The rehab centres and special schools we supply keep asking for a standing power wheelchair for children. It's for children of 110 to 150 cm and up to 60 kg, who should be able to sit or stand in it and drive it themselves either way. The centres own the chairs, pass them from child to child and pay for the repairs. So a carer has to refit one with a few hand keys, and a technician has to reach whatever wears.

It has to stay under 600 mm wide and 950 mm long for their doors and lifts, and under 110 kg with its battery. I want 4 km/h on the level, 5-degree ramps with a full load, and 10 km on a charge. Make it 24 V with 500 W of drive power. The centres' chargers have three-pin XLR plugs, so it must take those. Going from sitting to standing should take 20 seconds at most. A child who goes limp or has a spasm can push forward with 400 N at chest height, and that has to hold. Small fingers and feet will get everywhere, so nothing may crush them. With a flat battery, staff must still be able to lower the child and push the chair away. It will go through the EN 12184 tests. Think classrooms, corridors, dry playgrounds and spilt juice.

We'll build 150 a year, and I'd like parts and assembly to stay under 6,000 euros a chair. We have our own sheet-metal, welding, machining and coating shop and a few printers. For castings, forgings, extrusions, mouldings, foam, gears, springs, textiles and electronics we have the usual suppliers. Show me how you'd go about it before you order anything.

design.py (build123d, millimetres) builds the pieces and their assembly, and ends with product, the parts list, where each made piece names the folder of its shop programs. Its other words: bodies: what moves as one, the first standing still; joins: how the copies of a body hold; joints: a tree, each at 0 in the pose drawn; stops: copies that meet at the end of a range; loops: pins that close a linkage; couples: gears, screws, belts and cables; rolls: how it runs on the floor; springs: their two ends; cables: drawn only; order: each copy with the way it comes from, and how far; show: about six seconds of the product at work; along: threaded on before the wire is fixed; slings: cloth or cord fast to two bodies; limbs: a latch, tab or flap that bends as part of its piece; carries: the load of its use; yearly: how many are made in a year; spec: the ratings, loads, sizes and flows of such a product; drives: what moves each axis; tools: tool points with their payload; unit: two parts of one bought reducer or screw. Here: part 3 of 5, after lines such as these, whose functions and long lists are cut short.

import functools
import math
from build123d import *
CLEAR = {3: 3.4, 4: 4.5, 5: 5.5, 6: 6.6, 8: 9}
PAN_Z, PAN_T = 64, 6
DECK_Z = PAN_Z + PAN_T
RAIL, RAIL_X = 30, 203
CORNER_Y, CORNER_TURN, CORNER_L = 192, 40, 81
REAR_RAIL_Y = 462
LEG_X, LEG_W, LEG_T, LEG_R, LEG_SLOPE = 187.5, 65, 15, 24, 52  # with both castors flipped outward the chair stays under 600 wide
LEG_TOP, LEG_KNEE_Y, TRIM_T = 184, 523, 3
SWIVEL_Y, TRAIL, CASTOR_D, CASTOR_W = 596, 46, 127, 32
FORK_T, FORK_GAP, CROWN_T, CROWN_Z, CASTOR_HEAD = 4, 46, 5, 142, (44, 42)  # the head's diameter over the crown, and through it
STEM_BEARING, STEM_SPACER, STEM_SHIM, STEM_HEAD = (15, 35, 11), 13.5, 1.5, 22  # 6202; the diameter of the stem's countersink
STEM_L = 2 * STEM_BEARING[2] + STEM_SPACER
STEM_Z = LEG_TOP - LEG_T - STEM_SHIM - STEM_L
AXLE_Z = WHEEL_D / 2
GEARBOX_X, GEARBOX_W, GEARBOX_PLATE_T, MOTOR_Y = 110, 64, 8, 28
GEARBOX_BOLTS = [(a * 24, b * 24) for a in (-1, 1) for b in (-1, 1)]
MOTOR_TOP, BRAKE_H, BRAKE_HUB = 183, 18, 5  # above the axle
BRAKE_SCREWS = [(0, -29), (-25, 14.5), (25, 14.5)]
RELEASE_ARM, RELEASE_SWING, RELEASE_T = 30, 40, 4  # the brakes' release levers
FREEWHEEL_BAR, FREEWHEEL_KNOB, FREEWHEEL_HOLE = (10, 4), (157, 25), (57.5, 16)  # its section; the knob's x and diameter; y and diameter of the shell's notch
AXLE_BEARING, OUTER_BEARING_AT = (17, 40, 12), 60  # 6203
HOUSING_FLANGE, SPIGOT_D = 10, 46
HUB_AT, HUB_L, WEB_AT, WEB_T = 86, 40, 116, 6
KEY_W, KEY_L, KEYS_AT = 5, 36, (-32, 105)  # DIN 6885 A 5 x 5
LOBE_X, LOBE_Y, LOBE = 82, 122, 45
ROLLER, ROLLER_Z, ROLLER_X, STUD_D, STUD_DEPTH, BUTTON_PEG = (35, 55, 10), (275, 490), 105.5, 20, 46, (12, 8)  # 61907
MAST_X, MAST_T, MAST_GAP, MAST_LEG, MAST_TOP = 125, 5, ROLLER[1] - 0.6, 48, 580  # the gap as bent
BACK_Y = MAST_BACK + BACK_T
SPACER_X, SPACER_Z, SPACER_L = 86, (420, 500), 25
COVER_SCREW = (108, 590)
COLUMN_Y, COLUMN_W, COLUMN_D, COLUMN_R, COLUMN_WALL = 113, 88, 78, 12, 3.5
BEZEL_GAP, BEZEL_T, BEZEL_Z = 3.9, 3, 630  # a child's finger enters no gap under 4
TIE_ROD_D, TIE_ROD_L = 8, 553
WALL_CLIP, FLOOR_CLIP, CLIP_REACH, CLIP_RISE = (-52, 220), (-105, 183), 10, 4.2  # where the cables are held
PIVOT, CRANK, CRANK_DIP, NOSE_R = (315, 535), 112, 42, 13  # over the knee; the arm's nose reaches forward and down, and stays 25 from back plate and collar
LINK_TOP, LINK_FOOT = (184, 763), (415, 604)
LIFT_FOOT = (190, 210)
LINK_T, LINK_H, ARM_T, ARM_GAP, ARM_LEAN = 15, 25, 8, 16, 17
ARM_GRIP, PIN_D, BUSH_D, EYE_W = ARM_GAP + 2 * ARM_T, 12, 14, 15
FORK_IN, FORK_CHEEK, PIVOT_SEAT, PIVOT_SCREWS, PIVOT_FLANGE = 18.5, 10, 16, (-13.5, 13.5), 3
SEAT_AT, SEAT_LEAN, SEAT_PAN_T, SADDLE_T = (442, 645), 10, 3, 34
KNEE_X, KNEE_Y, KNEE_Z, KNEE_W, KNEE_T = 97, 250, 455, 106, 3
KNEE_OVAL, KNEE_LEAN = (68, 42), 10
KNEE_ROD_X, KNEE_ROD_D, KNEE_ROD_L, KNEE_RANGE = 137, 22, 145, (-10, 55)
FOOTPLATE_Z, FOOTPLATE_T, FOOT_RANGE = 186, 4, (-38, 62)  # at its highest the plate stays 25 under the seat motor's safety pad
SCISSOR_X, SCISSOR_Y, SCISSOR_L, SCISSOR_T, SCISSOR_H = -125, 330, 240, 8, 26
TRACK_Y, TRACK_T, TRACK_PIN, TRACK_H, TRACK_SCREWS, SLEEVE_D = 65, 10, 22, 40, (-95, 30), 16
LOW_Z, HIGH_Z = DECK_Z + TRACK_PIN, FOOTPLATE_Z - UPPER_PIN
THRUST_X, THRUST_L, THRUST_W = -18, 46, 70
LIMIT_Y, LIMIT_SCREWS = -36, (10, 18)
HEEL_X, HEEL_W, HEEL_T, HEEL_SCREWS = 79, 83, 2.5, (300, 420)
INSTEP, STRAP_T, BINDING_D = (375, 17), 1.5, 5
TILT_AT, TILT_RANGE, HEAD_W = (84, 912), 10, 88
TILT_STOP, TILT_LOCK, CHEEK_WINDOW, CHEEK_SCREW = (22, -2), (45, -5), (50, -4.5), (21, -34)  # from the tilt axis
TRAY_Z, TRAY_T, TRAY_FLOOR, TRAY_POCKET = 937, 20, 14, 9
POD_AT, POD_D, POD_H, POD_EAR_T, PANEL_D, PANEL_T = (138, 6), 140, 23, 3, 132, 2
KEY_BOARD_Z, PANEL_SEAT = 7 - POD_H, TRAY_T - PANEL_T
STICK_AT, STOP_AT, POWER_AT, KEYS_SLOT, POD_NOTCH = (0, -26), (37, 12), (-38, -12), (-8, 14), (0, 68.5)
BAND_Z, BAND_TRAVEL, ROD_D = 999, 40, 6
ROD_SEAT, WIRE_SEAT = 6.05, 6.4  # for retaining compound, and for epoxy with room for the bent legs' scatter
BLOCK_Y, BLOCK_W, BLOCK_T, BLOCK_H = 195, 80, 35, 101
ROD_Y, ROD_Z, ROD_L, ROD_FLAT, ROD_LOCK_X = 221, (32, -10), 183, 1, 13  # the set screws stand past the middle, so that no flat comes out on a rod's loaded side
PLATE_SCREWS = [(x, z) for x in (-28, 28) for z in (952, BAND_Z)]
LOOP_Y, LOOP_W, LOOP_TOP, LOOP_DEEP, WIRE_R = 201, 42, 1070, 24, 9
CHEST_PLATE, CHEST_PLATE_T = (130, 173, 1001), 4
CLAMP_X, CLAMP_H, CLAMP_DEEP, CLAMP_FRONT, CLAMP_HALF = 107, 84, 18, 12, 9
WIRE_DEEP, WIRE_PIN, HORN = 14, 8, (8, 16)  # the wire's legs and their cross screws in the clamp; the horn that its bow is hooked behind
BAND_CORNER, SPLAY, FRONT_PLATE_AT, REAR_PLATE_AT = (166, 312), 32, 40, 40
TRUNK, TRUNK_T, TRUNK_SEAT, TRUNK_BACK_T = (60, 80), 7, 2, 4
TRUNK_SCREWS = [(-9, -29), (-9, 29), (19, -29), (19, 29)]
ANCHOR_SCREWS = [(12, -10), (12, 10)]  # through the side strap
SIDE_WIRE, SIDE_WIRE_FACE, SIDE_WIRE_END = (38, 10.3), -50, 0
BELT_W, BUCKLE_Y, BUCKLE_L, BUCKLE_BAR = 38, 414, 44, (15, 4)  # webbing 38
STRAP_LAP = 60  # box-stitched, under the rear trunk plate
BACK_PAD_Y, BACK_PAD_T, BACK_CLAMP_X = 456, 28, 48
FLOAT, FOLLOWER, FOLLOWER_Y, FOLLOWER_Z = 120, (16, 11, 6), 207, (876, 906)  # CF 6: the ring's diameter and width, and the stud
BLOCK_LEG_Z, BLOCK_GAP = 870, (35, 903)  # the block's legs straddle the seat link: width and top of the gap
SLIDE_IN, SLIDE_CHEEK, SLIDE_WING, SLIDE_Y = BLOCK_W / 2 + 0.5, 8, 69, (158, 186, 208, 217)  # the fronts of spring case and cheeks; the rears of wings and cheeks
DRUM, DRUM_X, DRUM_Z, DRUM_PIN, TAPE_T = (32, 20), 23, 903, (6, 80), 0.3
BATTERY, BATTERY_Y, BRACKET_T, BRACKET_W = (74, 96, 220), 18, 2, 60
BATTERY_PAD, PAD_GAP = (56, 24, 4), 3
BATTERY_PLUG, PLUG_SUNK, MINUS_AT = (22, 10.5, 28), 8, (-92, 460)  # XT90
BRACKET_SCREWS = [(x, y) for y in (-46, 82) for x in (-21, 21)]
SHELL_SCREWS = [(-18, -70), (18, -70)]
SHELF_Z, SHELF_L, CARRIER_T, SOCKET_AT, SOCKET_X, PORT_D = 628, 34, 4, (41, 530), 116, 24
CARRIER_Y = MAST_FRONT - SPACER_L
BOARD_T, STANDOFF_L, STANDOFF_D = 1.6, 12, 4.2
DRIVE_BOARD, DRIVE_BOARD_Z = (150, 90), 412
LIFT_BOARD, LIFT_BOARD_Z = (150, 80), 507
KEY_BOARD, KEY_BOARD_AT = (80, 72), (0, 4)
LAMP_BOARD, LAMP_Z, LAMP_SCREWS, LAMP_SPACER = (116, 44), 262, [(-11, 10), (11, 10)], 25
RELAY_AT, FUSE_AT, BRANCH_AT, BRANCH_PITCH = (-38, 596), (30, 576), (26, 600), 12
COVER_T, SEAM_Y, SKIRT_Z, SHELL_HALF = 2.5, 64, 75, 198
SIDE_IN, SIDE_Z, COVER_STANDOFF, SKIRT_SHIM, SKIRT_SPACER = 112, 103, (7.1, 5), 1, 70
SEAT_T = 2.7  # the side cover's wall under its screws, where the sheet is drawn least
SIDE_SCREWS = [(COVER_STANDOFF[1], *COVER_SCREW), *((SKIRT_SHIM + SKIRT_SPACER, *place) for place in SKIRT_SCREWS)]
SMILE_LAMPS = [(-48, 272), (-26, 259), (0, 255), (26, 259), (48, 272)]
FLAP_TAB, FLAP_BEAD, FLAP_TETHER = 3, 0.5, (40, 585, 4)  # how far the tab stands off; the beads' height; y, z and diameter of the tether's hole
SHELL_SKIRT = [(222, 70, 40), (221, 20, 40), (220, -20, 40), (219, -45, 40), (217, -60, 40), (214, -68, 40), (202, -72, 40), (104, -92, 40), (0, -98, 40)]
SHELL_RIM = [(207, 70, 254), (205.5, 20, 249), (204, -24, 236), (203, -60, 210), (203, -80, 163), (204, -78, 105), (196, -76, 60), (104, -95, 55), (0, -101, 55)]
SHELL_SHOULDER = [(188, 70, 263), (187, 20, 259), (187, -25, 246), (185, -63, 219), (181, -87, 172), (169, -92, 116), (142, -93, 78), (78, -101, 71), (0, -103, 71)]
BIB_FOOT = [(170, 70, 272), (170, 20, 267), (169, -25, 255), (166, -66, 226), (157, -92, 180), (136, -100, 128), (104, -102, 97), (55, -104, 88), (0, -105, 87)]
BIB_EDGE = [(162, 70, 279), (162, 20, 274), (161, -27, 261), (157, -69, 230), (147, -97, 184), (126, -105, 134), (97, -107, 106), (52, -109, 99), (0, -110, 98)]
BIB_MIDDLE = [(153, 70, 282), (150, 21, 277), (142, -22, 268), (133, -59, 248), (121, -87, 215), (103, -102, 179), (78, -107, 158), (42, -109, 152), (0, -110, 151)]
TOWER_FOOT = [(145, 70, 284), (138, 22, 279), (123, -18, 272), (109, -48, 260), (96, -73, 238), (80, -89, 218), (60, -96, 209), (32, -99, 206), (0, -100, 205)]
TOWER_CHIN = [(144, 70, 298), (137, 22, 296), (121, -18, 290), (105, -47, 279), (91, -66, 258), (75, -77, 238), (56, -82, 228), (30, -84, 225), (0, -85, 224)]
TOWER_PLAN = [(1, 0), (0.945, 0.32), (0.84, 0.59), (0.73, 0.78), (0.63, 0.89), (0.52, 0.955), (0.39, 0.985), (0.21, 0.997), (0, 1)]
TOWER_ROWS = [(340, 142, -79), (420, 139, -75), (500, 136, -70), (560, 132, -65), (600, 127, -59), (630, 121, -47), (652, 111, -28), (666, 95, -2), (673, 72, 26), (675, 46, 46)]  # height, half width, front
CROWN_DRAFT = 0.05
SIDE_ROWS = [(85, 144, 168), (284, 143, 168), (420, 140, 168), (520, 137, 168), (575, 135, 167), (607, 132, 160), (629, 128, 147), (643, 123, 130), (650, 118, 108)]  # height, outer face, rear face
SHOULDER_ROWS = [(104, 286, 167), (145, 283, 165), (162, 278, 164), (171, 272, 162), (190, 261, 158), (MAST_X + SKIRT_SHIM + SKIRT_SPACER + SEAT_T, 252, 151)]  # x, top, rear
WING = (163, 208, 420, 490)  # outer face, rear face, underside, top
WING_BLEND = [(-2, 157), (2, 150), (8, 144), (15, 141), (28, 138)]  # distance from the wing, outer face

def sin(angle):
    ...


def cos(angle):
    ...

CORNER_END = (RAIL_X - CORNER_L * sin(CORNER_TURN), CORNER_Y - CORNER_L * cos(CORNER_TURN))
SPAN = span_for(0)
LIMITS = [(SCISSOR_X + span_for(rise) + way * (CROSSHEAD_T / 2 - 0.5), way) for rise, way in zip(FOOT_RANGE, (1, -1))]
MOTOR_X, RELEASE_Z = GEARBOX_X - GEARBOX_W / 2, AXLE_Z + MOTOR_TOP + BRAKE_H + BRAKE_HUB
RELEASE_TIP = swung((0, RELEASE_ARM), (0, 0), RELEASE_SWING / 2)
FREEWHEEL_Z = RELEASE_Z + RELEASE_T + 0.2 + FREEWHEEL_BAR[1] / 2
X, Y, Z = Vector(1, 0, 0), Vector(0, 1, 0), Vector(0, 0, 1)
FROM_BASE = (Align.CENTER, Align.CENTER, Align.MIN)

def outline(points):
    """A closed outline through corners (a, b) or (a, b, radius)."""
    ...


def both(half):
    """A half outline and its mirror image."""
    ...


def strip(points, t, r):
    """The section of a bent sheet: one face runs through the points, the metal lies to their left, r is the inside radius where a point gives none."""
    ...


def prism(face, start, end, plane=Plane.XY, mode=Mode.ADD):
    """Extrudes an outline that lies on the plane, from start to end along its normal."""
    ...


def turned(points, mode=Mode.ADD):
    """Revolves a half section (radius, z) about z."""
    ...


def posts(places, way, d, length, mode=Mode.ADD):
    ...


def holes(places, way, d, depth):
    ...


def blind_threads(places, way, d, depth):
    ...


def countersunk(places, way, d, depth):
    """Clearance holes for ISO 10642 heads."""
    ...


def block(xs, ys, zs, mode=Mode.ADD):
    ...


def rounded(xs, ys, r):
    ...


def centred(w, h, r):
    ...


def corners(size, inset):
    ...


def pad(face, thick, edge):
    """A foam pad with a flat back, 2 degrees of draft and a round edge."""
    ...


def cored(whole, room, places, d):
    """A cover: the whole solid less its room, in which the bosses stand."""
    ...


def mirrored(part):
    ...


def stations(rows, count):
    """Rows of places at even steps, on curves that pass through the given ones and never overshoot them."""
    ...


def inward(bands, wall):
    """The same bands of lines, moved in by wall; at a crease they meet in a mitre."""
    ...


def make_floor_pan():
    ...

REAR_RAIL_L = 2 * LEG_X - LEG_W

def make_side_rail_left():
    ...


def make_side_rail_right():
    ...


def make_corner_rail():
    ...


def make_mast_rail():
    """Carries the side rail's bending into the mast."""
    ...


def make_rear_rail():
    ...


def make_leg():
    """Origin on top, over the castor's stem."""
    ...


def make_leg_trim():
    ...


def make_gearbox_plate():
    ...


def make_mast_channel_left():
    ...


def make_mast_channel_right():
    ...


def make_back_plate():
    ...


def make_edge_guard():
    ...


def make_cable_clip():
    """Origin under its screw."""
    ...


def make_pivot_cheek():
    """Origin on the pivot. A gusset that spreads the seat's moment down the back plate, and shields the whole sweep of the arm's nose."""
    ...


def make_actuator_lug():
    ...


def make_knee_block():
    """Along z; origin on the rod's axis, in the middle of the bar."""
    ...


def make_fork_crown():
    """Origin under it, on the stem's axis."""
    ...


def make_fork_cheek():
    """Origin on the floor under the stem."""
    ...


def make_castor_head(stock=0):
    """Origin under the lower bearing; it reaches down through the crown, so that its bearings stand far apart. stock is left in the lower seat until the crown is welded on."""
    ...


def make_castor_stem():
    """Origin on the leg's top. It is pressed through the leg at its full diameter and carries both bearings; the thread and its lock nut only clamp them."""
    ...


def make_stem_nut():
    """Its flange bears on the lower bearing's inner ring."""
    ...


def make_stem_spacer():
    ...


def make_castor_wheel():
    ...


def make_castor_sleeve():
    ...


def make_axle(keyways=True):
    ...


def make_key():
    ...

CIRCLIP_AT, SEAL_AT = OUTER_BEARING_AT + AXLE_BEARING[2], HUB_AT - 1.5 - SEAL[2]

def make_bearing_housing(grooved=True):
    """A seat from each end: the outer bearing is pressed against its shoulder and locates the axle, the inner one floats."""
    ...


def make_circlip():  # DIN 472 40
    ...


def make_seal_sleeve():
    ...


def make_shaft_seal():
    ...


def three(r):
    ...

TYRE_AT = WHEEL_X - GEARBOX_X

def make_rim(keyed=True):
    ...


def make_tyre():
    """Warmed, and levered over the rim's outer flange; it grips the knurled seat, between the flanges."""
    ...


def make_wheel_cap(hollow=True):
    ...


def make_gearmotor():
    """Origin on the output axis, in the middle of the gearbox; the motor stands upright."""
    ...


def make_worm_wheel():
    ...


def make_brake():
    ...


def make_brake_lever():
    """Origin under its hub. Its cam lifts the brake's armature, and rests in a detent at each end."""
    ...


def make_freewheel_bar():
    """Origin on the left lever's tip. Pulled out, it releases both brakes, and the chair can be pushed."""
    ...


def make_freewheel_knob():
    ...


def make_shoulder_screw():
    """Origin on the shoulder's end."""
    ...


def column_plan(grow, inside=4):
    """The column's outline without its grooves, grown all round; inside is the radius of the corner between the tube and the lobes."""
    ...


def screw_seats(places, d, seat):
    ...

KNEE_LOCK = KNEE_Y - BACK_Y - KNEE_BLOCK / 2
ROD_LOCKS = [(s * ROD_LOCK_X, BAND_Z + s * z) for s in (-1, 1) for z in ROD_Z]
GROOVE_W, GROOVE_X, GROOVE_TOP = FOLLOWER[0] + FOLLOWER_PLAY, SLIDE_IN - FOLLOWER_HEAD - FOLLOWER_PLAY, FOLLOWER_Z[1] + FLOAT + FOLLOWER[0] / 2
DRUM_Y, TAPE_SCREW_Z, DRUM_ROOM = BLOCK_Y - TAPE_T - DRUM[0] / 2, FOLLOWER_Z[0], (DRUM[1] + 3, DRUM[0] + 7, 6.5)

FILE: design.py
def make_chest_block():
    """Origin in its middle, level with the tray's underside. The closed ends of its grooves stop it on the upper followers."""
    y, top, foot = ROD_Y - BLOCK_Y - BLOCK_T / 2, BLOCK_H, BLOCK_LEG_Z - TRAY_Z
    groove = Pos(FOLLOWER_Y - BLOCK_Y - BLOCK_T / 2, 0) * rounded((-GROOVE_W / 2, GROOVE_W / 2), (foot - GROOVE_W, GROOVE_TOP - TRAY_Z), GROOVE_W / 2 - 0.001)
    with BuildPart() as p:
        prism(centred(BLOCK_W, BLOCK_T, 0), foot, top)
        prism(rounded((-BLOCK_GAP[0] / 2, BLOCK_GAP[0] / 2), (foot - 10, BLOCK_GAP[1] - TRAY_Z), 9), -BLOCK_T, BLOCK_T, Plane.XZ, Mode.SUBTRACT)
        for s in (-1, 1):
            prism(groove, *sorted((s * GROOVE_X, s * BLOCK_W)), Plane.YZ, Mode.SUBTRACT)
        blind_threads([(s * DRUM_X, -BLOCK_T / 2, TAPE_SCREW_Z - TRAY_Z) for s in (-1, 1)], Y, 4, 12)
        holes([(-BLOCK_W / 2, y, z - TRAY_Z) for _, z in ROD_LOCKS], X, ROD_D + 0.1, BLOCK_W)
        holes([(x, -BLOCK_T / 2, z - TRAY_Z) for x, z in ROD_LOCKS], Y, 5, ROD_Y - BLOCK_Y)
        holes([(x, -BLOCK_T / 2, z - TRAY_Z) for x, z in ROD_LOCKS], Y, 5.5, 11)
        holes([(s * LOOP_W / 2, LOOP_Y - BLOCK_Y - BLOCK_T / 2, top) for s in (-1, 1)], -Z, WIRE_SEAT, LOOP_DEEP + 3)
        blind_threads([(x, BLOCK_T / 2, z - TRAY_Z) for x, z in PLATE_SCREWS], -Y, 5, 10)
    return p.part


def wire_loop(wide, legs):
    """A U of round wire; origin in the middle of its bow, the legs run to -y."""
    with BuildPart() as p:
        with BuildLine() as path:
            FilletPolyline((-wide / 2, -legs), (-wide / 2, 0), (wide / 2, 0), (wide / 2, -legs), radius=WIRE_R)
        with BuildSketch(Plane(origin=(-wide / 2, -legs, 0), z_dir=Y)):
            Circle(ROD_D / 2)
        sweep(path=path.line)
    return p.part


LOOP_LEGS = LOOP_TOP - TRAY_Z - BLOCK_H + LOOP_DEEP
SIDE_WIRE_LEGS = SIDE_WIRE_END - SIDE_WIRE_FACE + WIRE_DEEP


def make_grab_loop():
    return wire_loop(LOOP_W, LOOP_LEGS)


def make_side_wire():
    with BuildPart() as p:
        add(wire_loop(SIDE_WIRE[0], SIDE_WIRE_LEGS))
        holes([(s * SIDE_WIRE[0] / 2, SIDE_WIRE_FACE - SIDE_WIRE_END - WIRE_PIN, -ROD_D / 2) for s in (-1, 1)], Z, 3.2, ROD_D)
    return p.part


def make_side_rod(flat=True):
    """Along z from the end that is bonded into the clamp."""
    r, lock = ROD_D / 2, CLAMP_X + CLAMP_DEEP - 2 + ROD_LOCK_X
    with BuildPart() as p:
        turned([(0, 0), (r - 0.5, 0), (r, 0.5), (r, ROD_L - 0.5), (r - 0.5, ROD_L), (0, ROD_L)])
        if flat:
            block((-r, r), (-r, ROD_FLAT - r), (lock - BAND_TRAVEL - 2.5, lock + 2.5), Mode.SUBTRACT)
    return p.part


def make_chest_plate():
    with BuildPart() as p:
        prism(centred(*CHEST_PLATE[:2], 14), 0, CHEST_PLATE_T)
        countersunk([(x, z - CHEST_PLATE[2], 0) for x, z in PLATE_SCREWS], Z, 5, CHEST_PLATE_T)
        holes([(a * 38, b * 62, 0) for a in (-1, 1) for b in (-1, 1)], Z, 5, CHEST_PLATE_T)
    return p.part


def make_chest_pad():
    return pad(centred(*CHEST_PLATE[:2], 14), 14, 7)


def on_band(along, out):
    """A place beside the right-hand strap's splayed run, as (x, y); along counts from the front plate's middle."""
    run = along - FRONT_PLATE_AT
    return -BAND_CORNER[0] - run * sin(SPLAY) - out * cos(SPLAY), BAND_CORNER[1] + run * cos(SPLAY) - out * sin(SPLAY)


def in_clamp(deep, out):
    """A place in the corner clamp, so deep along the wire's legs and so far outside them."""
    x, y = on_band(SIDE_WIRE_FACE - deep, SIDE_WIRE[1] + out)
    return x + CLAMP_X, y - ROD_Y


def make_corner_clamp():
    """As on the right; origin in its inner face, between the rods. The other side's rods pass through it when the band is set narrow."""
    a, b, legs = in_clamp(0, -CLAMP_HALF), in_clamp(0, CLAMP_HALF), [s * SIDE_WIRE[0] / 2 for s in (-1, 1)]
    with BuildPart() as p:
        prism(outline([(0, -CLAMP_FRONT, 2), (0, a[1], 2), (*a, 2), (*b, 2), (*in_clamp((b[1] + CLAMP_FRONT) / cos(SPLAY), CLAMP_HALF), 2)]), -CLAMP_H / 2, CLAMP_H / 2)
        holes([(0, 0, z) for z in ROD_Z], -X, ROD_SEAT, CLAMP_DEEP + 1)
        holes([(0, 0, -z) for z in ROD_Z], -X, CLEAR[ROD_D], 30)
        holes([(-CLAMP_DEEP / 2, -CLAMP_FRONT, z) for z in ROD_Z], Y, 4, CLAMP_FRONT)
        holes([(*in_clamp(0, 0), z) for z in legs], (sin(SPLAY), -cos(SPLAY), 0), WIRE_SEAT, WIRE_DEEP + 2)
        blind_threads([(*in_clamp(WIRE_PIN, CLAMP_HALF), z) for z in legs], (cos(SPLAY), sin(SPLAY), 0), 3, 17)
    return p.part


def trunk_plan(grow):
    w, h = TRUNK[0] / 2 + grow, TRUNK[1] / 2 + grow
    return outline([(-w, -h, 22 + grow), (w, -h, 8 + grow), (w, h, 8 + grow), (-w, h, 22 + grow)])


def trunk_plate(eyes, hollow):
    half, horn = BELT_W / 2 + 0.5, SIDE_WIRE_END - ROD_D / 2 - HORN[0] / 2 + 0.12
    with BuildPart() as p:
        extrude(trunk_plan(0), TRUNK_T, taper=2)
        fillet(p.faces().sort_by(Axis.Z)[-1].edges(), 3)
        for s in (-1, 1) * eyes:  # for the wire
            extrude(Pos(-21, s * SIDE_WIRE[0] / 2, TRUNK_T - 1) * centred(9, 11.6, 0), SIDE_WIRE[1] - TRUNK_T + 6.4, taper=2)
            fillet(p.edges().filter_by(Axis.X).group_by(Axis.Z)[-1].filter_by(lambda e: e.center().Y * s > 0), 4.5)
        if eyes:
            extrude(Pos(horn, 0, TRUNK_T - 1) * centred(*HORN, 2), SIDE_WIRE[1] - TRUNK_T + 4, taper=2)
        screw_seats(TRUNK_SCREWS, 4, TRUNK_SEAT)
        if hollow:
            block((-40, 40), (-half, half), (0, STRAP_T - 0.2), Mode.SUBTRACT)  # squeezes the strap
    with BuildPart() as room:
        extrude(trunk_plan(-2.4), TRUNK_T - 2.4, taper=2)
        extrude(centred(1.8, 90, 0), 6, taper=-1, mode=Mode.SUBTRACT)
        for s in (-1, 1) * eyes:
            extrude(Pos(-21, s * SIDE_WIRE[0] / 2) * centred(4.6, 7.6, 0), SIDE_WIRE[1] + 2.2, taper=2)
        if eyes:
            extrude(Pos(horn, 0) * centred(HORN[0] - 4, HORN[1] - 4, 0), SIDE_WIRE[1] + 0.8, taper=2)
    return cored(p.part, room.part, TRUNK_SCREWS, 11.6) if hollow else p.part


def make_trunk_plate(hollow=True):
    return trunk_plate(False, hollow)


def make_wire_plate(hollow=True, drilled=True):
    with BuildPart() as p:
        add(trunk_plate(True, hollow))
        if drilled:
            holes([(-30, s * SIDE_WIRE[0] / 2, SIDE_WIRE[1]) for s in (-1, 1)], X, WIRE_SEAT, 16)
    return p.part


def make_trunk_backing():
    with BuildPart() as p:
        prism(trunk_plan(-1), 0, TRUNK_BACK_T)
        holes([(a, b, 0) for a, b in (*TRUNK_SCREWS, *ANCHOR_SCREWS)], Z, 4, TRUNK_BACK_T)
    return p.part


def make_buckle_backing(recessed=True):
    """Its recess takes the side strap's lap, which it squeezes against the trunk plate."""
    with BuildPart() as p:
        prism(trunk_plan(-1), 0, TRUNK_BACK_T)
        holes([(a, b, 0) for a, b in TRUNK_SCREWS], Z, 4, TRUNK_BACK_T)
        if recessed:
            block((-TRUNK[0], TRUNK[0]), (-BELT_W / 2 - 0.5, BELT_W / 2 + 0.5), (TRUNK_BACK_T - STRAP_T, TRUNK_BACK_T), Mode.SUBTRACT)
    return p.part


def make_trunk_pad():
    return pad(trunk_plan(4), 14, 7)


def make_side_strap():
    """As on the right; origin at the band's height. Its rear end turns round the buckle's bar, and is sewn flat on itself with a box stitch."""
    x, y, r = -BAND_CORNER[0], BUCKLE_Y - BUCKLE_BAR[0], BUCKLE_BAR[1] / 2
    tail = [(x + 2 * r, y - 7, 3), (x + 0.05, y - 14, 3), (x + 0.05, y - 16 - STRAP_LAP)]
    with BuildPart() as p:
        prism(strip([on_band(-40, 0), (x, BAND_CORNER[1]), (x, y, r), (x + 2 * r, y, r), *tail], STRAP_T, 14), -BELT_W / 2, BELT_W / 2)
        holes([(*on_band(a, 0), b) for a, b in ANCHOR_SCREWS], (-cos(SPLAY), -sin(SPLAY), 0), CLEAR[4], STRAP_T)
    return p.part


def make_back_strap():
    """From buckle to buckle, behind the back pad, at its longest. Each end runs through the buckle's ladder-lock to a free tail, which draws the band up to 90 a side tighter."""
    outer, inner, y, r = -BAND_CORNER[0] - STRAP_T, -BAND_CORNER[0] + BUCKLE_BAR[1] + STRAP_T, BUCKLE_Y + BUCKLE_BAR[0] - STRAP_T, BUCKLE_BAR[1] / 2
    corner, back = BUCKLE_Y + 39, BACK_PAD_Y + TRUNK_BACK_T
    over = lambda x: (x, corner + 2 * STRAP_T + 0.15 + (back - corner) * (x - inner) / (-100 - inner))
    with BuildPart() as p:
        prism(strip(both([over(-105), over(outer), (outer, y, r), (inner, y, r), (inner, corner), (-100, back)]), STRAP_T, 12), -BELT_W / 2, BELT_W / 2)
    return p.part


def make_switch_buckle():
    """Along x; origin midway between its bars."""
    bar = BUCKLE_BAR[1] / 2
    with BuildPart() as p:
        prism(centred(BUCKLE_L, 52, 5), -7, 7)
        fillet(p.edges().group_by(Axis.Z)[-1], 2)
        for s in (-1, 1):
            block((s * 11, s * 30), (-BELT_W / 2 - 0.5, BELT_W / 2 + 0.5), (-7, 7), Mode.SUBTRACT)
            prism(rounded(sorted((s * BUCKLE_BAR[0], s * BUCKLE_L / 2)), (-bar, bar), bar), -22, 22, Plane.XZ)
            prism(rounded((-9, 9), sorted((s * 17, s * 21)), 1.5), -7, 7, mode=Mode.SUBTRACT)
        prism(rounded((BUCKLE_BAR[0] + 1, BUCKLE_L / 2 - 1), (bar + STRAP_T - 0.2, 6), 1), -22, 22, Plane.XZ)  # the ladder-lock's lip, which nips the back strap
    return p.part


def back_plan(inset):
    return outline(both([(46 - inset / 2, -70 + inset, 18), (84 - inset, -30, 25), (90 - inset, 22, 25), (38 - inset / 2, 137 - inset, 18)]))


def make_back_pad():
    return pad(back_plan(0), BACK_PAD_T, 6)


def make_back_board():
    with BuildPart() as p:
        prism(back_plan(3), 0, TRUNK_BACK_T)
        holes([(s * (BACK_CLAMP_X - a), b, 0) for s in (-1, 1) for a, b in TRUNK_SCREWS], Z, 4, TRUNK_BACK_T)
    return p.part


# ---------------------------------------------------------------- electrics
BRACKET_FRONT = BATTERY_Y - BATTERY[1] / 2 - PAD_GAP


def plug_plan(inset):
    """Two cut corners key it."""
    w, h = BATTERY_PLUG[0] / 2 - inset, BATTERY_PLUG[1] / 2 - inset
    return outline([(w, -h), (w, h), (3 - w, h), (-w, h - 3), (-w, 3 - h), (3 - w, -h)])


def make_battery():
    with BuildPart() as p:
        prism(centred(*BATTERY[:2], 6), 0, BATTERY[2] - 4)
        prism(centred(BATTERY[0] - 8, BATTERY[1] - 8, 6), BATTERY[2] - 4, BATTERY[2])
        prism(plug_plan(1), BATTERY[2] - PLUG_SUNK, BATTERY[2], mode=Mode.SUBTRACT)
    return p.part


def make_battery_plug():
    """Origin on the pack's top. It holds by friction in the socket."""
    with BuildPart() as p:
        prism(plug_plan(0.98), -PLUG_SUNK, 0)
        prism(plug_plan(0), 0, BATTERY_PLUG[2] - PLUG_SUNK)
    return p.part


def make_battery_bracket():
    """Origin on the pan, over the drive axle."""
    front, rear, side, top = BRACKET_FRONT, BATTERY_Y + BATTERY[1] / 2 + 0.3, BATTERY[0] / 2 + 0.3, BATTERY[2] + PAD_GAP
    with BuildPart() as p:
        prism(strip([(-80, 0), (front, 0), (front, top), (rear, top), (rear, top - 18)], BRACKET_T, BRACKET_T), -BRACKET_W / 2, BRACKET_W / 2, Plane.YZ)
        prism(strip([(-side, top - 18), (-side, top), (side, top), (side, top - 18)], BRACKET_T, BRACKET_T), -2, 14, Plane.XZ)
        holes([(x, y, 0) for x, y in BRACKET_SCREWS[:2]], Z, CLEAR[5], BRACKET_T)
        holes([(x, y, 0) for x, y in SHELL_SCREWS], Z, 4, BRACKET_T)
        holes([(x, front, LAMP_Z + z - DECK_Z) for x, z in LAMP_SCREWS], -Y, STANDOFF_D, BRACKET_T)
        holes([(0, BATTERY_Y, top)], Z, 26, BRACKET_T)  # cable way
    return p.part


def make_battery_pad():
    with BuildPart() as p:
        prism(centred(*BATTERY_PAD[:2], 2), 0, BATTERY_PAD[2])
    return p.part


def make_battery_stop():
    rear = BATTERY_Y + BATTERY[1] / 2 + 0.3
    with BuildPart() as p:
        prism(strip([(rear, 30), (rear, 0), (92, 0)], BRACKET_T, BRACKET_T), -BRACKET_W / 2, BRACKET_W / 2, Plane.YZ)
        holes([(x, y, 0) for x, y in BRACKET_SCREWS[2:]], Z, CLEAR[5], BRACKET_T)
    return p.part


def board_places():
    return [(x, z + b) for size, z in ((DRIVE_BOARD, DRIVE_BOARD_Z), (LIFT_BOARD, LIFT_BOARD_Z)) for x, b in corners(size, 5)]


FUSE_SCREWS = [(FUSE_AT[0] + s * 28, FUSE_AT[1]) for s in (-1, 1)]
BRANCH_SCREWS = [(BRANCH_AT[0] + s * 25, BRANCH_AT[1]) for s in (-1, 1)]
MINUS_SCREWS = [(MINUS_AT[0], MINUS_AT[1] + s * 28) for s in (-1, 1)]
SOCKET_HOLES = [(s * 9.5, s * 12) for s in (-1, 1)]  # XLR panel socket, D size
SOCKET_SCREWS = [(SOCKET_AT[0] + a, SOCKET_AT[1] + b) for a, b in SOCKET_HOLES]


def make_carrier():
    """The electronics plate; origin on its rear face, at floor level."""
    t, bend = CARRIER_T, 2 * CARRIER_T
    edge, low, high = SOCKET_X - bend, SOCKET_AT[1] - 24, SOCKET_AT[1] + 24
    with BuildPart() as p:
        prism(outline([(-edge + 1, 360, 5), (edge - 1, 360, 5), (edge - 1, 590, 5), (66, 612, 5), (30, 612, 3), (30, SHELF_Z - bend), (-30, SHELF_Z - bend), (-30, 612, 3), (-66, 612, 5), (-edge + 1, 590, 5)]), 0, t, Plane.XZ)
        prism(strip([(0, SHELF_Z - 12), (0, SHELF_Z), (-SHELF_L, SHELF_Z)], t, t), -30, 30, Plane.YZ)
        prism(strip([(-edge + 6, 0), (-SOCKET_X, 0), (-SOCKET_X, SOCKET_AT[0] - CARRIER_Y - 18)], t, t), low, high)
        holes([(s * SPACER_X, 0, z) for s in (-1, 1) for z in SPACER_Z], -Y, CLEAR[5], t)
        holes([(x, 0, z) for x, z in board_places()], -Y, STANDOFF_D, t)
        holes([(x, 0, z) for x, z in (RELAY_AT, *FUSE_SCREWS, *BRANCH_SCREWS, *MINUS_SCREWS)], -Y, 4, t)
        holes([(-SOCKET_X, SOCKET_AT[0] - CARRIER_Y, SOCKET_AT[1])], X, PORT_D, t)
        holes([(-SOCKET_X, y - CARRIER_Y, z) for y, z in SOCKET_SCREWS], X, 3, t)
    return p.part


def hex_spacer(d, flats, length, stud):
    """Origin on the shoulder; the stud points to -z."""
    with BuildPart() as p:
        with BuildSketch():
            RegularPolygon(flats / 2, 6, major_radius=False)
        extrude(amount=length)
        posts([(0, 0, 0)], -Z, d, stud)
        holes([(0, 0, length)], -Z, d, min(2.4 * d, length - 2))
    return p.part


def board(size, places):
    with BuildPart() as p:
        prism(centred(*size, 3), 0, BOARD_T)
        holes([(x, y, 0) for x, y in places], Z, 3.2, BOARD_T)
    return p.part


def make_drive_board():
    return board(DRIVE_BOARD, corners(DRIVE_BOARD, 5))


def make_actuator_board():
    return board(LIFT_BOARD, corners(LIFT_BOARD, 5))


def make_keypad_board():
    return board(KEY_BOARD, corners(KEY_BOARD, 4))


def make_lamp_board():
    return board(LAMP_BOARD, LAMP_SCREWS)


def make_relay():
    """Origin in its tab's hole."""
    with BuildPart() as p:
        prism(rounded((-14, 14), (-37, -9), 2), 0, 28)
        prism(rounded((-8, 8), (-12, 7), 3), 0, 2)
        holes([(0, 0, 0)], Z, CLEAR[4], 2)
    return p.part


def make_fuse_holder():
    with BuildPart() as p:
        prism(centred(68, 20, 4), 0, 4)
        prism(centred(44, 20, 3), 4, 22)
        holes([(s * 28, 0, 0) for s in (-1, 1)], Z, CLEAR[4], 4)
    return p.part


def make_branch_fuses():
    with BuildPart() as p:
        prism(centred(60, 22, 4), 0, 4)
        prism(centred(3 * BRANCH_PITCH + 4, 22, 3), 4, 22)
        holes([(x - BRANCH_AT[0], 0, 0) for x, _ in BRANCH_SCREWS], Z, CLEAR[4], 4)
    return p.part


def make_minus_bar():
    with BuildPart() as p:
        prism(centred(18, 66, 4), 0, 4)
        prism(centred(18, 44, 3), 4, 22)
        holes([(0, z - MINUS_AT[1], 0) for _, z in MINUS_SCREWS], Z, CLEAR[4], 4)
    return p.part


def make_charge_socket():
    """Its contacts are sunk in the insert; the charger's plug is only pushed in."""
    with BuildPart() as p:
        prism(centred(26, 31, 3.5), 0, 2)
        posts([(0, 0, 2)], -Z, PORT_D - 0.4, 24)
        holes([(0, 0, 2)], -Z, 19.2, 18)
        posts([(0, 0, 1)], -Z, 15.7, 17)
        holes([(x, y, 1) for x, y in three(4.2)], -Z, 2.5, 12)
        holes([(a, -b, 0) for a, b in SOCKET_HOLES], Z, CLEAR[3], 2)
    return p.part


# ---------------------------------------------------------------- covers; origins on the floor under the drive axle
@functools.cache
def shell_body(wall=0.0):
    """The front shell as a solid that reaches past its trim lines; with wall, the room inside it."""
    back = SHELL_RIM[0][1]
    whole = lambda half: [*half, *((-x, y, z) for x, y, z in half[-2::-1])]
    line = lambda points: Wire([Edge.make_spline(points, parameters=list(range(len(points))))])
    tower = [[(w * u, back + (front - back) * v, z - CROWN_DRAFT * (back - front) * v * min(1, max(0, z - 600) / 60)) for u, v in TOWER_PLAN] for z, w, front in TOWER_ROWS]
    runs = ([SHELL_RIM, SHELL_SHOULDER, BIB_FOOT], 5), ([BIB_FOOT, BIB_EDGE], 2), ([BIB_EDGE, BIB_MIDDLE, TOWER_FOOT], 9), ([TOWER_FOOT, TOWER_CHIN, *tower], 80)
    bands = inward([stations([whole(r) for r in rows], count) for rows, count in runs], wall)
    for row in (row for band in bands for row in band):
        row[0], row[-1] = Vector(row[0].X, back, row[0].Z), Vector(row[-1].X, back, row[-1].Z)
    crown = bands[-1][-1] = [Vector(p.X, p.Y, TOWER_ROWS[-1][0] - wall - CROWN_DRAFT * (back - p.Y)) for p in bands[-1][-1]]
    skirt = [Vector(p) for p in whole(SHELL_SKIRT)]
    faces = [f for band in ([skirt, bands[0][0]], *bands) for f in Shell.make_loft([line(r) for r in band]).faces()]
    faces += [Face(Wire([*line(r).edges(), Edge.make_line(r[0], r[-1])])) for r in (skirt, crown)]
    open_side = [e for f in faces for e in f.edges() if all(abs(e.position_at(t).Y - back) < 1e-3 for t in (0, 0.5, 1))]
    solid = Solid(Shell([*faces, Face(Wire(open_side))]))
    return solid if solid.volume > 0 else Solid(solid.wrapped.Complemented())


def make_front_shell():
    with BuildPart() as p:
        block((-SHELL_HALF, SHELL_HALF), (-120, SEAM_Y), (SKIRT_Z, 700))
        add(shell_body(), mode=Mode.INTERSECT)
        add(shell_body(COVER_T), mode=Mode.SUBTRACT)
        holes([(x, -100, z) for x, z in SMILE_LAMPS], Y, 12, 40)  # behind the lens
        holes([(-150, *SOCKET_AT)], X, PORT_D, 40)  # behind the flap
        holes([(-150, *FLAP_TETHER[:2])], X, FLAP_TETHER[2], 40)  # behind the flap
        holes([(160, FREEWHEEL_HOLE[0], FREEWHEEL_Z)], -X, FREEWHEEL_HOLE[1], 40)
    return p.part


def make_smile_lens():
    with BuildPart() as p:
        with BuildSketch(Plane.XZ.offset(60)):
            with BuildLine():
                ThreePointArc((-55, 284), (0, 267), (55, 284))
                for s in (-1, 1):
                    ThreePointArc((s * 55, 284), (s * 60, 285), (s * 63, 281))
                    Line((s * 63, 281), (s * 63, 272))
                    ThreePointArc((s * 63, 272), (s * 62, 267), (s * 58, 263))
                ThreePointArc((58, 263), (0, 243), (-58, 263))
            make_face()
        extrude(amount=40, dir=-Y)
        add(shell_body(-1.6), mode=Mode.INTERSECT)
        add(shell_body(-0.1), mode=Mode.SUBTRACT)
    return p.part


def flap_notch():
    """The room for a fingertip under the flap's tab."""
    with BuildPart() as p:
        prism(rounded((18, 35), (552, 568), 2), -150, -105, Plane.YZ)
        add(Pos(-FLAP_TAB, 0, 0) * shell_body(-0.1), mode=Mode.INTERSECT)
    return p.part


def beaded_plug(y, z, d, ramps):
    """A plug for a hole in the shell's right side. Its bead lies just behind the wall, with ramps of these lengths to either side."""
    face, normal = min(shell_body().find_intersection_points(Axis((-150, y, z), X)), key=lambda hit: hit[0].X)
    r, root = d / 2 - 0.1, COVER_T + 0.2
    rings = [(-1, r), (root, r), (root + ramps[0], d / 2 + FLAP_BEAD), (root + ramps[0] + 0.5, d / 2 + FLAP_BEAD), (root + sum(ramps) + 0.5, r - 0.5)]
    with BuildPart() as p:
        loft([Face(Wire([Edge.make_ellipse(radius / -normal.X, radius, Plane(origin=face + X * depth, x_dir=X - normal * normal.X, z_dir=normal))])) for depth, radius in rings], ruled=True)
    return p.part


def make_port_flap():
    """Of silicone, lifted by the tab over its finger notch. A hollow plug shuts the port; a stud at the top keeps the open flap on the shell."""
    with BuildPart() as tab:
        prism(rounded((26.5, 40), (549, 571), 2), -150, -105, Plane.YZ)
        add(Pos(-FLAP_TAB, 0, 0) * shell_body(-1.8), mode=Mode.INTERSECT)
    with BuildPart() as plug:
        add(beaded_plug(*SOCKET_AT, PORT_D, (1.1, 1.9)))
        holes([(-150, *SOCKET_AT)], X, PORT_D - 4, 40)
    with BuildPart() as p:
        prism(outline([(28, 510, 7), (57, 510, 7), (54, 596, 7), (25, 596, 7)]), -150, -105, Plane.YZ)
        add(shell_body(-1.8), mode=Mode.INTERSECT)
        add(tab.part)
        add([shell_body(-0.1), flap_notch()], mode=Mode.SUBTRACT)
        add([plug.part, beaded_plug(*FLAP_TETHER, (0.2, 3))])
    return p.part


def make_column_bezel():
    """Closes the covers round the column, as a smooth well that reaches below the collar's top at its lowest: no edge shears a finger."""
    def well(grow):
        front, corner, lobe, _ = column_plan(grow, 3)
        return Pos(0, COLUMN_Y) * outline(both([front, corner, lobe, (lobe[0], 60)]))

    half, top = LOBE_X + LOBE / 2 + BEZEL_GAP + BEZEL_T, TOWER_ROWS[-1][0] + 5
    with BuildPart() as arch:
        extrude(section(shell_body(), Plane.XZ.offset(-SEAM_Y), mode=Mode.PRIVATE).face(), 100, dir=Y)
    with BuildPart() as tongue:
        block((-70, 70), (SEAM_Y - 10, SEAM_Y + 4), (top - 15, top))
        add(shell_body(COVER_T + 0.1), mode=Mode.INTERSECT)
    with BuildPart() as p:
        block((-half, half), (SEAM_Y + 0.3, 108), (BEZEL_Z, top))
        add(Pos(0, 0, -BEZEL_T) * arch.part, mode=Mode.SUBTRACT)
        prism(well(BEZEL_GAP + BEZEL_T), BEZEL_Z, top)
        add(arch.part, mode=Mode.INTERSECT)
        prism(outline([(108, top), (108, 649), (128, 644, 30), (145, BEZEL_Z + 1), (145, BEZEL_Z - 1), (180, BEZEL_Z - 1), (180, top)]), -half - 1, half + 1, Plane.YZ, Mode.SUBTRACT)
        prism(well(BEZEL_GAP), BEZEL_Z, top, mode=Mode.SUBTRACT)
        add(tongue.part)
    return p.part


def make_shell_foot():
    with BuildPart() as p:
        prism(outline([(-115, DECK_Z + BRACKET_T + 5), (-86, DECK_Z + BRACKET_T + 5), (-80, DECK_Z + BRACKET_T), (-62, DECK_Z + BRACKET_T), (-62, 90), (-95, 125), (-115, 125)]), -28, 28, Plane.YZ)
        add(shell_body(COVER_T + 0.1), mode=Mode.INTERSECT)
        holes([(x, y, DECK_Z + BRACKET_T) for x, y in SHELL_SCREWS], Z, 2.8, 14)
        for xs in ((-13, 13), (-30, -23), (23, 30)):
            block(xs, (-95, -60), (DECK_Z + BRACKET_T + 8, 130), Mode.SUBTRACT)
    return p.part


def make_shell_hook():
    edge = CARRIER_Y - SHELF_L - 0.3
    with BuildPart() as p:
        prism(outline([(12, SHELF_Z - 10), (48, SHELF_Z - 10), (48, 690), (12, 690)]), -10, 10, Plane.YZ)
        add(shell_body(COVER_T + 0.1), mode=Mode.INTERSECT)
        prism(outline([(edge, SHELF_Z - CARRIER_T - 0.3), (46, SHELF_Z - CARRIER_T - 0.3), (49, SHELF_Z - CARRIER_T - 3), (49, SHELF_Z + 3), (46, SHELF_Z + 0.3), (edge, SHELF_Z + 0.3)]), -20, 20, Plane.YZ, Mode.SUBTRACT)
    return p.part


def under(line, a, wall):
    """How high a line of places (a, b) stands at a, when it is moved down by wall, square to itself."""
    def height(a):
        (a0, b0), (a1, b1) = next((pair for pair in zip(line, line[1:]) if a <= pair[1][0]), line[-2:])
        return b0 + (b1 - b0) * (a - a0) / (a1 - a0)

    return height(a) - wall * math.hypot(1, height(a + 0.5) - height(a - 0.5))


def side_tower(wall):
    rows = [r[0] for r in stations([[row] for row in SIDE_ROWS], 40)]
    sections = []
    for row in rows:
        z = row.X - 0.85 * wall * max(0, (row.X - 550) / (rows[-1].X - 550))
        x, y = (under([(r.X, tuple(r)[k]) for r in rows], z, wall) for k in (1, 2))
        r = min(20, 0.4 * (row.Z - 86)) - wall
        sections.append(Plane.XY.offset(z) * outline([(90, 55), (x - 6, 55), (x, 92, 60), (x, y - 1, r), (90, y + 1.5)]))
    return Solid.make_loft([s.outer_wire() for s in sections])


def side_shoulder(wall):
    sections = []
    for k, row in enumerate(SHOULDER_ROWS):
        x = row[0] - SEAT_T * bool(wall) * k / (len(SHOULDER_ROWS) - 1)
        top, rear = (under([(r[0], r[n]) for r in SHOULDER_ROWS], x, wall) for n in (1, 2))
        sections.append(Plane.YZ.offset(x) * outline([(50, 90), (rear, 90), (rear, top - 12, 0.55 * (row[2] - 10) - wall), (50, top + 1)]))
    return Solid.make_loft([s.outer_wire() for s in sections], ruled=True)


def side_wing(wall):
    x, rear, low, high = WING
    with BuildPart() as p:
        loft([Plane.YZ.offset(at) * rounded((front + 0.33 * wall, rear + draft - wall), (low - draft + wall, high + draft - wall), 16 - wall) for at, front, draft in ((100, 22 + 1.3 * wall, 3), (x - wall, 102, 0))], ruled=True)
        fillet(p.faces().sort_by(Axis.X)[-1].edges(), 8 - wall)
    return p.part


@functools.cache
def side_body(wall):
    """The left side cover as a solid that reaches past its trim lines; with wall, the room inside it."""
    with BuildPart() as p:
        add(side_tower(wall))
        add(side_shoulder(wall))
        add(side_wing(wall))
        for z, way, sunk in ((WING[2] + 2, -1, 0), (WING[3] - 2, 1, 2)):
            loft([Plane.XY.offset(z + way * d) * outline([(100, 68), (131 - wall, 68), (x - sunk, 106, 30), (x - sunk, 163 - wall, 18 - wall), (100, 165 - wall)]) for d, x in ((d, under(WING_BLEND, d, wall)) for d, _ in WING_BLEND)])
        with Locations(Plane(origin=(MAST_X + COVER_STANDOFF[1] + SEAT_T * (not wall), *COVER_SCREW), z_dir=X)):
            Cone(4.2 + 0.3 * wall, 14 + 0.3 * wall, 6, align=FROM_BASE, mode=Mode.SUBTRACT)
    return p.part


def side_cover_holes():
    """Place, direction and diameter: the screws, the knee rod, and the key for its set screw."""
    screws = [((MAST_X + length + SEAT_T, y, z), -X, CLEAR[4]) for length, y, z in SIDE_SCREWS]
    return [*screws, ((KNEE_ROD_X, WING[1] + 3, KNEE_Z), -Y, KNEE_ROD_D + 2), ((KNEE_ROD_X, KNEE_Y - KNEE_LOCK, WING[2] - 3), Z, 10)]


@functools.cache
def make_side_cover_left():
    with BuildPart() as p:
        block((SIDE_IN, 200), (SEAM_Y + 1, 250), (SIDE_Z, 700))
        add(side_body(0), mode=Mode.INTERSECT)
        add(side_body(COVER_T), mode=Mode.SUBTRACT)
        for place, way, d in side_cover_holes():
            holes([place], way, d, 8)
    return p.part


def make_side_cover_right():
    return mirrored(make_side_cover_left())


# ---------------------------------------------------------------- standard parts
def hex_socket(flats, top, depth):
    prism(Face(Wire.make_polygon([(flats / 1.732 * cos(a), flats / 1.732 * sin(a)) for a in range(0, 360, 60)])), top - depth, top, mode=Mode.SUBTRACT)


def shank(d, length):
    lead = min(0.6, 0.12 * d)
    return [(0, -length), (d / 2 - lead, -length), (d / 2, -length + lead)]

@functools.cache
def cap_screw(d, length):  # ISO 4762
    head = {3: 5.5, 4: 7, 5: 8.5, 6: 10, 8: 13, 12: 18}[d] / 2
    with BuildPart() as p:
        turned([*shank(d, length), (d / 2, 0), (head, 0), (head, 0.9 * d), (head - 0.1 * d, d), (0, d)])
        hex_socket({3: 2.5, 4: 3, 5: 4, 6: 5, 8: 6, 12: 10}[d], d, 0.55 * d)
    return p.part


@functools.cache
def button_screw(d, length):  # ISO 7380
    head, high = {3: 5.7, 4: 7.6, 5: 9.5, 6: 10.5, 8: 14}[d] / 2, 0.55 * d
    with BuildPart() as p:
        turned([*shank(d, length), (d / 2, 0), (head, 0), (head, 0.15 * high), (0.78 * head, 0.72 * high, 0.5 * d), (0.4 * head, high), (0, high)])
        hex_socket({3: 2, 4: 2.5, 5: 3, 6: 4, 8: 5}[d], high, 0.6 * high)
    return p.part


@functools.cache
def sunk_screw(d, length):  # ISO 10642
    with BuildPart() as p:
        turned([*shank(d, length), (d / 2, -0.62 * d), (1.12 * d, 0), (0, 0)])
        hex_socket({5: 3, 8: 5}[d], 0, 0.44 * d)
    return p.part


@functools.cache
def set_screw(d, length):  # ISO 4026
    with BuildPart() as p:
        turned([*shank(d, length), (d / 2, 0), (0, 0)])
        hex_socket(d / 2, 0, 0.39 * length)
    return p.part


@functools.cache
def tapping_screw(d, length):
    with BuildPart() as p:
        turned([(0, -length), (0.1 * d, -length), (d / 2, -length + 0.8 * d), (d / 2, 0), (0.95 * d, 0), (0.95 * d, 0.48 * d), (0.62 * d, 0.83 * d), (0, 0.83 * d)])
        for w, h in ((0.2, 0.9), (0.9, 0.2)):
            block((-w * d / 2, w * d / 2), (-h * d / 2, h * d / 2), (0.45 * d, d), Mode.SUBTRACT)
    return p.part


@functools.cache
def lock_nut(d):  # ISO 7040
    flats, high, whole = {6: (10, 5.2, 7), 8: (13, 6.8, 9.2), 12: (18, 10.8, 14.4)}[d]
    with BuildPart() as p:
        with BuildSketch():
            RegularPolygon(flats / 2, 6, major_radius=False)
        extrude(amount=high)
        turned([(0, high), (0.47 * flats, high), (0.4 * flats, whole), (0, whole)])
        holes([(0, 0, 0)], Z, d, whole)
    return p.part


def ring(bore, d, length):
    with BuildPart() as p:
        turned([(bore / 2, 0), (d / 2, 0), (d / 2, length), (bore / 2, length)])
    return p.part


def bearing(size, race):
    """Inner and outer ring."""
    return ring(size[0], race, size[2]), ring(race + 0.1, size[1], size[2])


@functools.cache
def dowel(d, length):  # ISO 2338
    with BuildPart() as p:
        turned([(0, 0), (0.4 * d, 0), (d / 2, 0.1 * d), (d / 2, length - 0.1 * d), (0.4 * d, length), (0, length)])
    return p.part


def make_clip():  # DIN 6799 10
    with BuildPart() as p:
        add(ring(10, 20, 1.2))
        prism(outline([(0, -4.1), (12, -5), (12, 5), (0, 4.1)]), 0, 1.2, mode=Mode.SUBTRACT)
    return p.part


def make_insert():
    with BuildPart() as p:
        posts([(0, 0, 0)], -Z, 6, 8)
        holes([(0, 0, 0)], -Z, 5, 8)
    return p.part


def make_tie_rod():
    with BuildPart() as p:
        turned([*shank(TIE_ROD_D, TIE_ROD_L), (TIE_ROD_D / 2, 0), (0, 0)])
    return p.part


# ---------------------------------------------------------------- places
SIDES = (-1, 1)  # the child's right, then left


def at(origin, z_dir=Z, x_dir=None):
    return Plane(origin=origin, x_dir=x_dir or (Y if abs(Vector(z_dir).X) > 0.9 else X), z_dir=z_dir).location


def axle(s, along=0):
    return at((s * (GEARBOX_X + along), 0, AXLE_Z), s * X, s * Y)


def castor(s, z=0):
    return Location((s * LEG_X, SWIVEL_Y, z))


def castor_axle(s, along=0):
    return at((s * (LEG_X + along), SWIVEL_Y + TRAIL, CASTOR_D / 2), s * X)


def pin_at(point, along=0):
    return at((-ARM_GRIP / 2 + along, *point), -X, -Z if point is LINK_TOP else -Y)


def knee_oval(x, way):
    return at((x, KNEE_Y + KNEE_OVAL[0], KNEE_Z + KNEE_OVAL[1]), way * X, (0, cos(KNEE_LEAN), -sin(KNEE_LEAN)))


def band(s):
    """The left half of the chest band is the right one turned over."""
    return Location() if s < 0 else Pos(0, 0, 2 * BAND_Z) * Rot(0, 180, 0)


SEAT = at((0, *SEAT_AT), (0, -cos(SEAT_LEAN), sin(SEAT_LEAN)))
HEAD = Location((0, *TILT_AT))
POD = Location((*POD_AT, TRAY_Z))
PANEL_Z = TRAY_Z + PANEL_SEAT
STICK = (POD_AT[0] + STICK_AT[0], POD_AT[1] + STICK_AT[1], PANEL_Z + PANEL_T - 1)
FRONT_PLATE = at((*on_band(0, 0), BAND_Z), (-cos(SPLAY), -sin(SPLAY), 0), (-sin(SPLAY), cos(SPLAY), 0))
REAR_PLATE = at((-BAND_CORNER[0], BAND_CORNER[1] + REAR_PLATE_AT, BAND_Z), -X, -Y)
BACK_CLAMP = at((-BACK_CLAMP_X, BACK_PAD_Y + TRUNK_BACK_T, BAND_Z), Y)
LINK = at((-LINK_T / 2, *LINK_TOP), X, (0, LINK_FOOT[0] - LINK_TOP[0], LINK_FOOT[1] - LINK_TOP[1]))
PINS = (LIFT_FOOT, LINK_TOP, LINK_FOOT)
FOLLOWERS = [(s, z) for s in SIDES for z in FOLLOWER_Z]
SLIDE_X, MIDDLE = SCISSOR_X + SPAN, (SCISSOR_X + SPAN / 2, SCISSOR_Y, (LOW_Z + HIGH_Z) / 2)
SCREW_AXIS = at((THRUST_X, SCISSOR_Y, LOW_Z), X)
BOARD_Y, LAMP_Y = CARRIER_Y - STANDOFF_L, BRACKET_FRONT - LAMP_SPACER

if __name__ == "__main__":
    def each(places, piece):
        return [place * piece for place in places]

    def paired(place, piece):
        return [place(s) * piece for s in SIDES]

    stem_inner, stem_outer = bearing(STEM_BEARING, 21.4)
    axle_inner, axle_outer = bearing(AXLE_BEARING, 24.4)
    stem_seats = [castor(s, STEM_Z + k * (STEM_BEARING[2] + STEM_SPACER)) for s in SIDES for k in (0, 1)]
    axle_seats = [axle(s, a) for s in SIDES for a in (0, OUTER_BEARING_AT)]
    roller_inner, roller_outer = bearing(ROLLER, 41.5)
    roller_seats = [at((s * ROLLER_X, LOBE_Y, z), s * X) for s in SIDES for z in ROLLER_Z]
    clips = [at((WALL_CLIP[0] + CLIP_REACH, BACK_Y, WALL_CLIP[1]), Y), at((FLOOR_CLIP[0], FLOOR_CLIP[1] + CLIP_REACH, DECK_Z), Z, Y)]
    insteps = [at((s * HEEL_X + way * HEEL_W / 2, INSTEP[0], FOOTPLATE_Z + FOOTPLATE_T + INSTEP[1]), way * X) for s in SIDES for way in SIDES]
    anchors = [band(s) * FRONT_PLATE * Pos(a, b, STRAP_T - 0.3) for s in SIDES for a, b in ANCHOR_SCREWS]
    backed = [band(s) * place for s in SIDES for place in (FRONT_PLATE, REAR_PLATE)]
    tracks = [(x, SCISSOR_Y + s * (TRACK_Y + TRACK_T / 2)) for s in SIDES for x in TRACK_SCREWS]
    short_bush = ring(PIN_D + 0.04, BUSH_D, ARM_T)
    lever_tips = [Location((s * MOTOR_X + RELEASE_TIP[0], MOTOR_Y + RELEASE_TIP[1], RELEASE_Z + RELEASE_T)) for s in SIDES]
    limits = [at((x, SCISSOR_Y + LIMIT_Y, DECK_Z), Z, way * X) for x, way in LIMITS]
    straps = [at((s * HEEL_X, INSTEP[0], FOOTPLATE_Z + FOOTPLATE_T + INSTEP[1]), Z, s * X) for s in SIDES]
    clamps = [band(s) * Pos(-CLAMP_X, ROD_Y, BAND_Z) for s in SIDES]
    buckles = [band(s) * at((BUCKLE_BAR[1] / 2 - BAND_CORNER[0], BUCKLE_Y, BAND_Z), -X) for s in SIDES]
    followers = [at((s * SLIDE_IN, FOLLOWER_Y, z), s * X) for s, z in FOLLOWERS]
    tapes = [at((s * DRUM_X, BLOCK_Y, TAPE_SCREW_Z), -Y) for s in SIDES]
    locks = [HEAD * at((0, *TILT_LOCK), s * X) for s in SIDES]
    assembly = Compound(children=[
        Location((0, 0, PAN_Z)) * make_floor_pan(),  # Floor pan-1
        at((-RAIL_X, CORNER_Y, DECK_Z + RAIL / 2), Y) * make_side_rail_right(),  # Side rail right-1
        at((RAIL_X, CORNER_Y, DECK_Z + RAIL / 2), Y) * make_side_rail_left(),  # Side rail left-1
        *paired(lambda s: at((s * RAIL_X, CORNER_Y, DECK_Z + RAIL / 2), (-s * sin(CORNER_TURN), -cos(CORNER_TURN), 0), (s * cos(CORNER_TURN), -sin(CORNER_TURN), 0)), make_corner_rail()),  # Corner rail
        *paired(lambda s: at((s * CORNER_END[0], CORNER_END[1], DECK_Z + RAIL / 2), -s * X, -Y), make_mast_rail()),  # Mast rail
        at((-REAR_RAIL_L / 2, REAR_RAIL_Y, DECK_Z + RAIL / 2), X) * make_rear_rail(),  # Rear rail-1
        *paired(lambda s: castor(s, LEG_TOP), make_leg()),  # Leg
        *paired(lambda s: castor(s, LEG_TOP), make_leg_trim()),  # Leg trim
        *paired(lambda s: at((s * (GEARBOX_X + GEARBOX_PLATE_T / 2) - GEARBOX_PLATE_T / 2, 0, AXLE_Z), X), make_gearbox_plate()),  # Gearbox plate
        Location((-MAST_X, LOBE_Y, DECK_Z)) * make_mast_channel_right(),  # Mast channel right-1
        Location((MAST_X, LOBE_Y, DECK_Z)) * make_mast_channel_left(),  # Mast channel left-1
        at((0, BACK_Y, DECK_Z), -Y) * make_back_plate(),  # Back plate-1
        at((0, BACK_Y, DECK_Z), -Y) * make_edge_guard(),  # Edge grommet-1
        *each(clips, make_cable_clip()),  # Cable clip
        *each([clip * Pos(0, 0, 2) for clip in clips], button_screw(4, 8)),  # Cable clip screw
        *each([at((x, *PIVOT), X) for x in (-FORK_IN - FORK_CHEEK, FORK_IN)], make_pivot_cheek()),  # Pivot cheek
        *each([at((x, *LIFT_FOOT), X) for x in (-ARM_GRIP / 2, ARM_GAP / 2)], make_actuator_lug()),  # Actuator lug
        *paired(lambda s: at((s * KNEE_ROD_X, KNEE_Y - KNEE_LOCK, KNEE_Z), s * X, s * Y), make_knee_block()),  # Knee block
        *paired(lambda s: castor(s, CROWN_Z - CROWN_T), make_fork_crown()),  # Fork crown
        *each([castor(s) * at((x, 0, 0), X) for s in SIDES for x in (-FORK_GAP / 2 - FORK_T, FORK_GAP / 2)], make_fork_cheek()),  # Fork cheek
        *paired(lambda s: castor(s, STEM_Z), make_castor_head()),  # Castor head
        *each(stem_seats, stem_inner),  # Swivel bearing inner ring
        *each(stem_seats, stem_outer),  # Swivel bearing outer ring
        *paired(lambda s: castor(s, STEM_Z + STEM_BEARING[2]), make_stem_spacer()),  # Stem spacer
        *paired(lambda s: castor(s, STEM_Z + STEM_L), ring(STEM_BEARING[0] + 0.1, 21, STEM_SHIM)),  # Stem shim
        *paired(lambda s: castor(s, LEG_TOP), make_castor_stem()),  # Castor stem
        *paired(lambda s: castor(s, STEM_Z) * Rot(180, 0, 0), make_stem_nut()),  # Stem nut
        *paired(castor_axle, make_castor_wheel()),  # Castor wheel
        *paired(castor_axle, make_castor_sleeve()),  # Castor wheel sleeve
        *paired(lambda s: castor_axle(s, FORK_GAP / 2 + FORK_T), button_screw(8, 65)),  # Castor axle bolt
        *paired(lambda s: castor_axle(s, -FORK_GAP / 2 - FORK_T) * Rot(180, 0, 0), lock_nut(8)),  # Castor axle nut
        *paired(lambda s: Location((s * MOTOR_X, 0, AXLE_Z)), make_gearmotor()),  # Drive gearmotor
        *paired(lambda s: axle(s, -GEARBOX_W / 2), make_worm_wheel()),  # Drive output shaft
        *paired(lambda s: Location((s * MOTOR_X, MOTOR_Y, AXLE_Z + MOTOR_TOP)), make_brake()),  # Motor brake
        *each([Location((s * MOTOR_X + x, MOTOR_Y + y, AXLE_Z + MOTOR_TOP + BRAKE_H)) for s in SIDES for x, y in BRAKE_SCREWS], cap_screw(4, 25)),  # Brake screw
        *paired(lambda s: Location((s * MOTOR_X, MOTOR_Y, RELEASE_Z), (0, 0, RELEASE_SWING / 2)), make_brake_lever()),  # Brake lever
        Location((MOTOR_X + RELEASE_TIP[0], MOTOR_Y + RELEASE_TIP[1], FREEWHEEL_Z)) * make_freewheel_bar(),  # Freewheel bar-1
        *each(lever_tips, make_shoulder_screw()),  # Freewheel screw
        Location((FREEWHEEL_KNOB[0], MOTOR_Y + RELEASE_TIP[1], FREEWHEEL_Z)) * make_freewheel_knob(),  # Freewheel knob-1
        *paired(axle, make_bearing_housing()),  # Bearing housing
        *each([axle(s, GEARBOX_PLATE_T + HOUSING_FLANGE) * Pos(a, b) for s in SIDES for a, b in GEARBOX_BOLTS], cap_screw(8, 30)),  # Gearbox screw
        *each(axle_seats, axle_inner),  # Axle bearing inner ring
        *each(axle_seats, axle_outer),  # Axle bearing outer ring
        *paired(axle, make_axle()),  # Axle
        *each([axle(s, a) * at((0, AXLE_BEARING[0] / 2 - 3, 0), Y) for s in SIDES for a in KEYS_AT], make_key()),  # Key
        *paired(lambda s: axle(s, CIRCLIP_AT), make_circlip()),  # Bearing circlip
        *paired(lambda s: axle(s, CIRCLIP_AT), make_seal_sleeve()),  # Seal sleeve
        *paired(lambda s: axle(s, SEAL_AT), make_shaft_seal()),  # Shaft seal
        *paired(axle, make_rim()),  # Rim
        *paired(lambda s: axle(s, TYRE_AT), make_tyre()),  # Tyre
        *paired(lambda s: axle(s, HUB_AT + HUB_L), ring(13, 24, 2.5)),  # Wheel washer
        *paired(lambda s: axle(s, HUB_AT + HUB_L + 2.5), lock_nut(12)),  # Wheel nut
        *paired(axle, make_wheel_cap()),  # Wheel cap
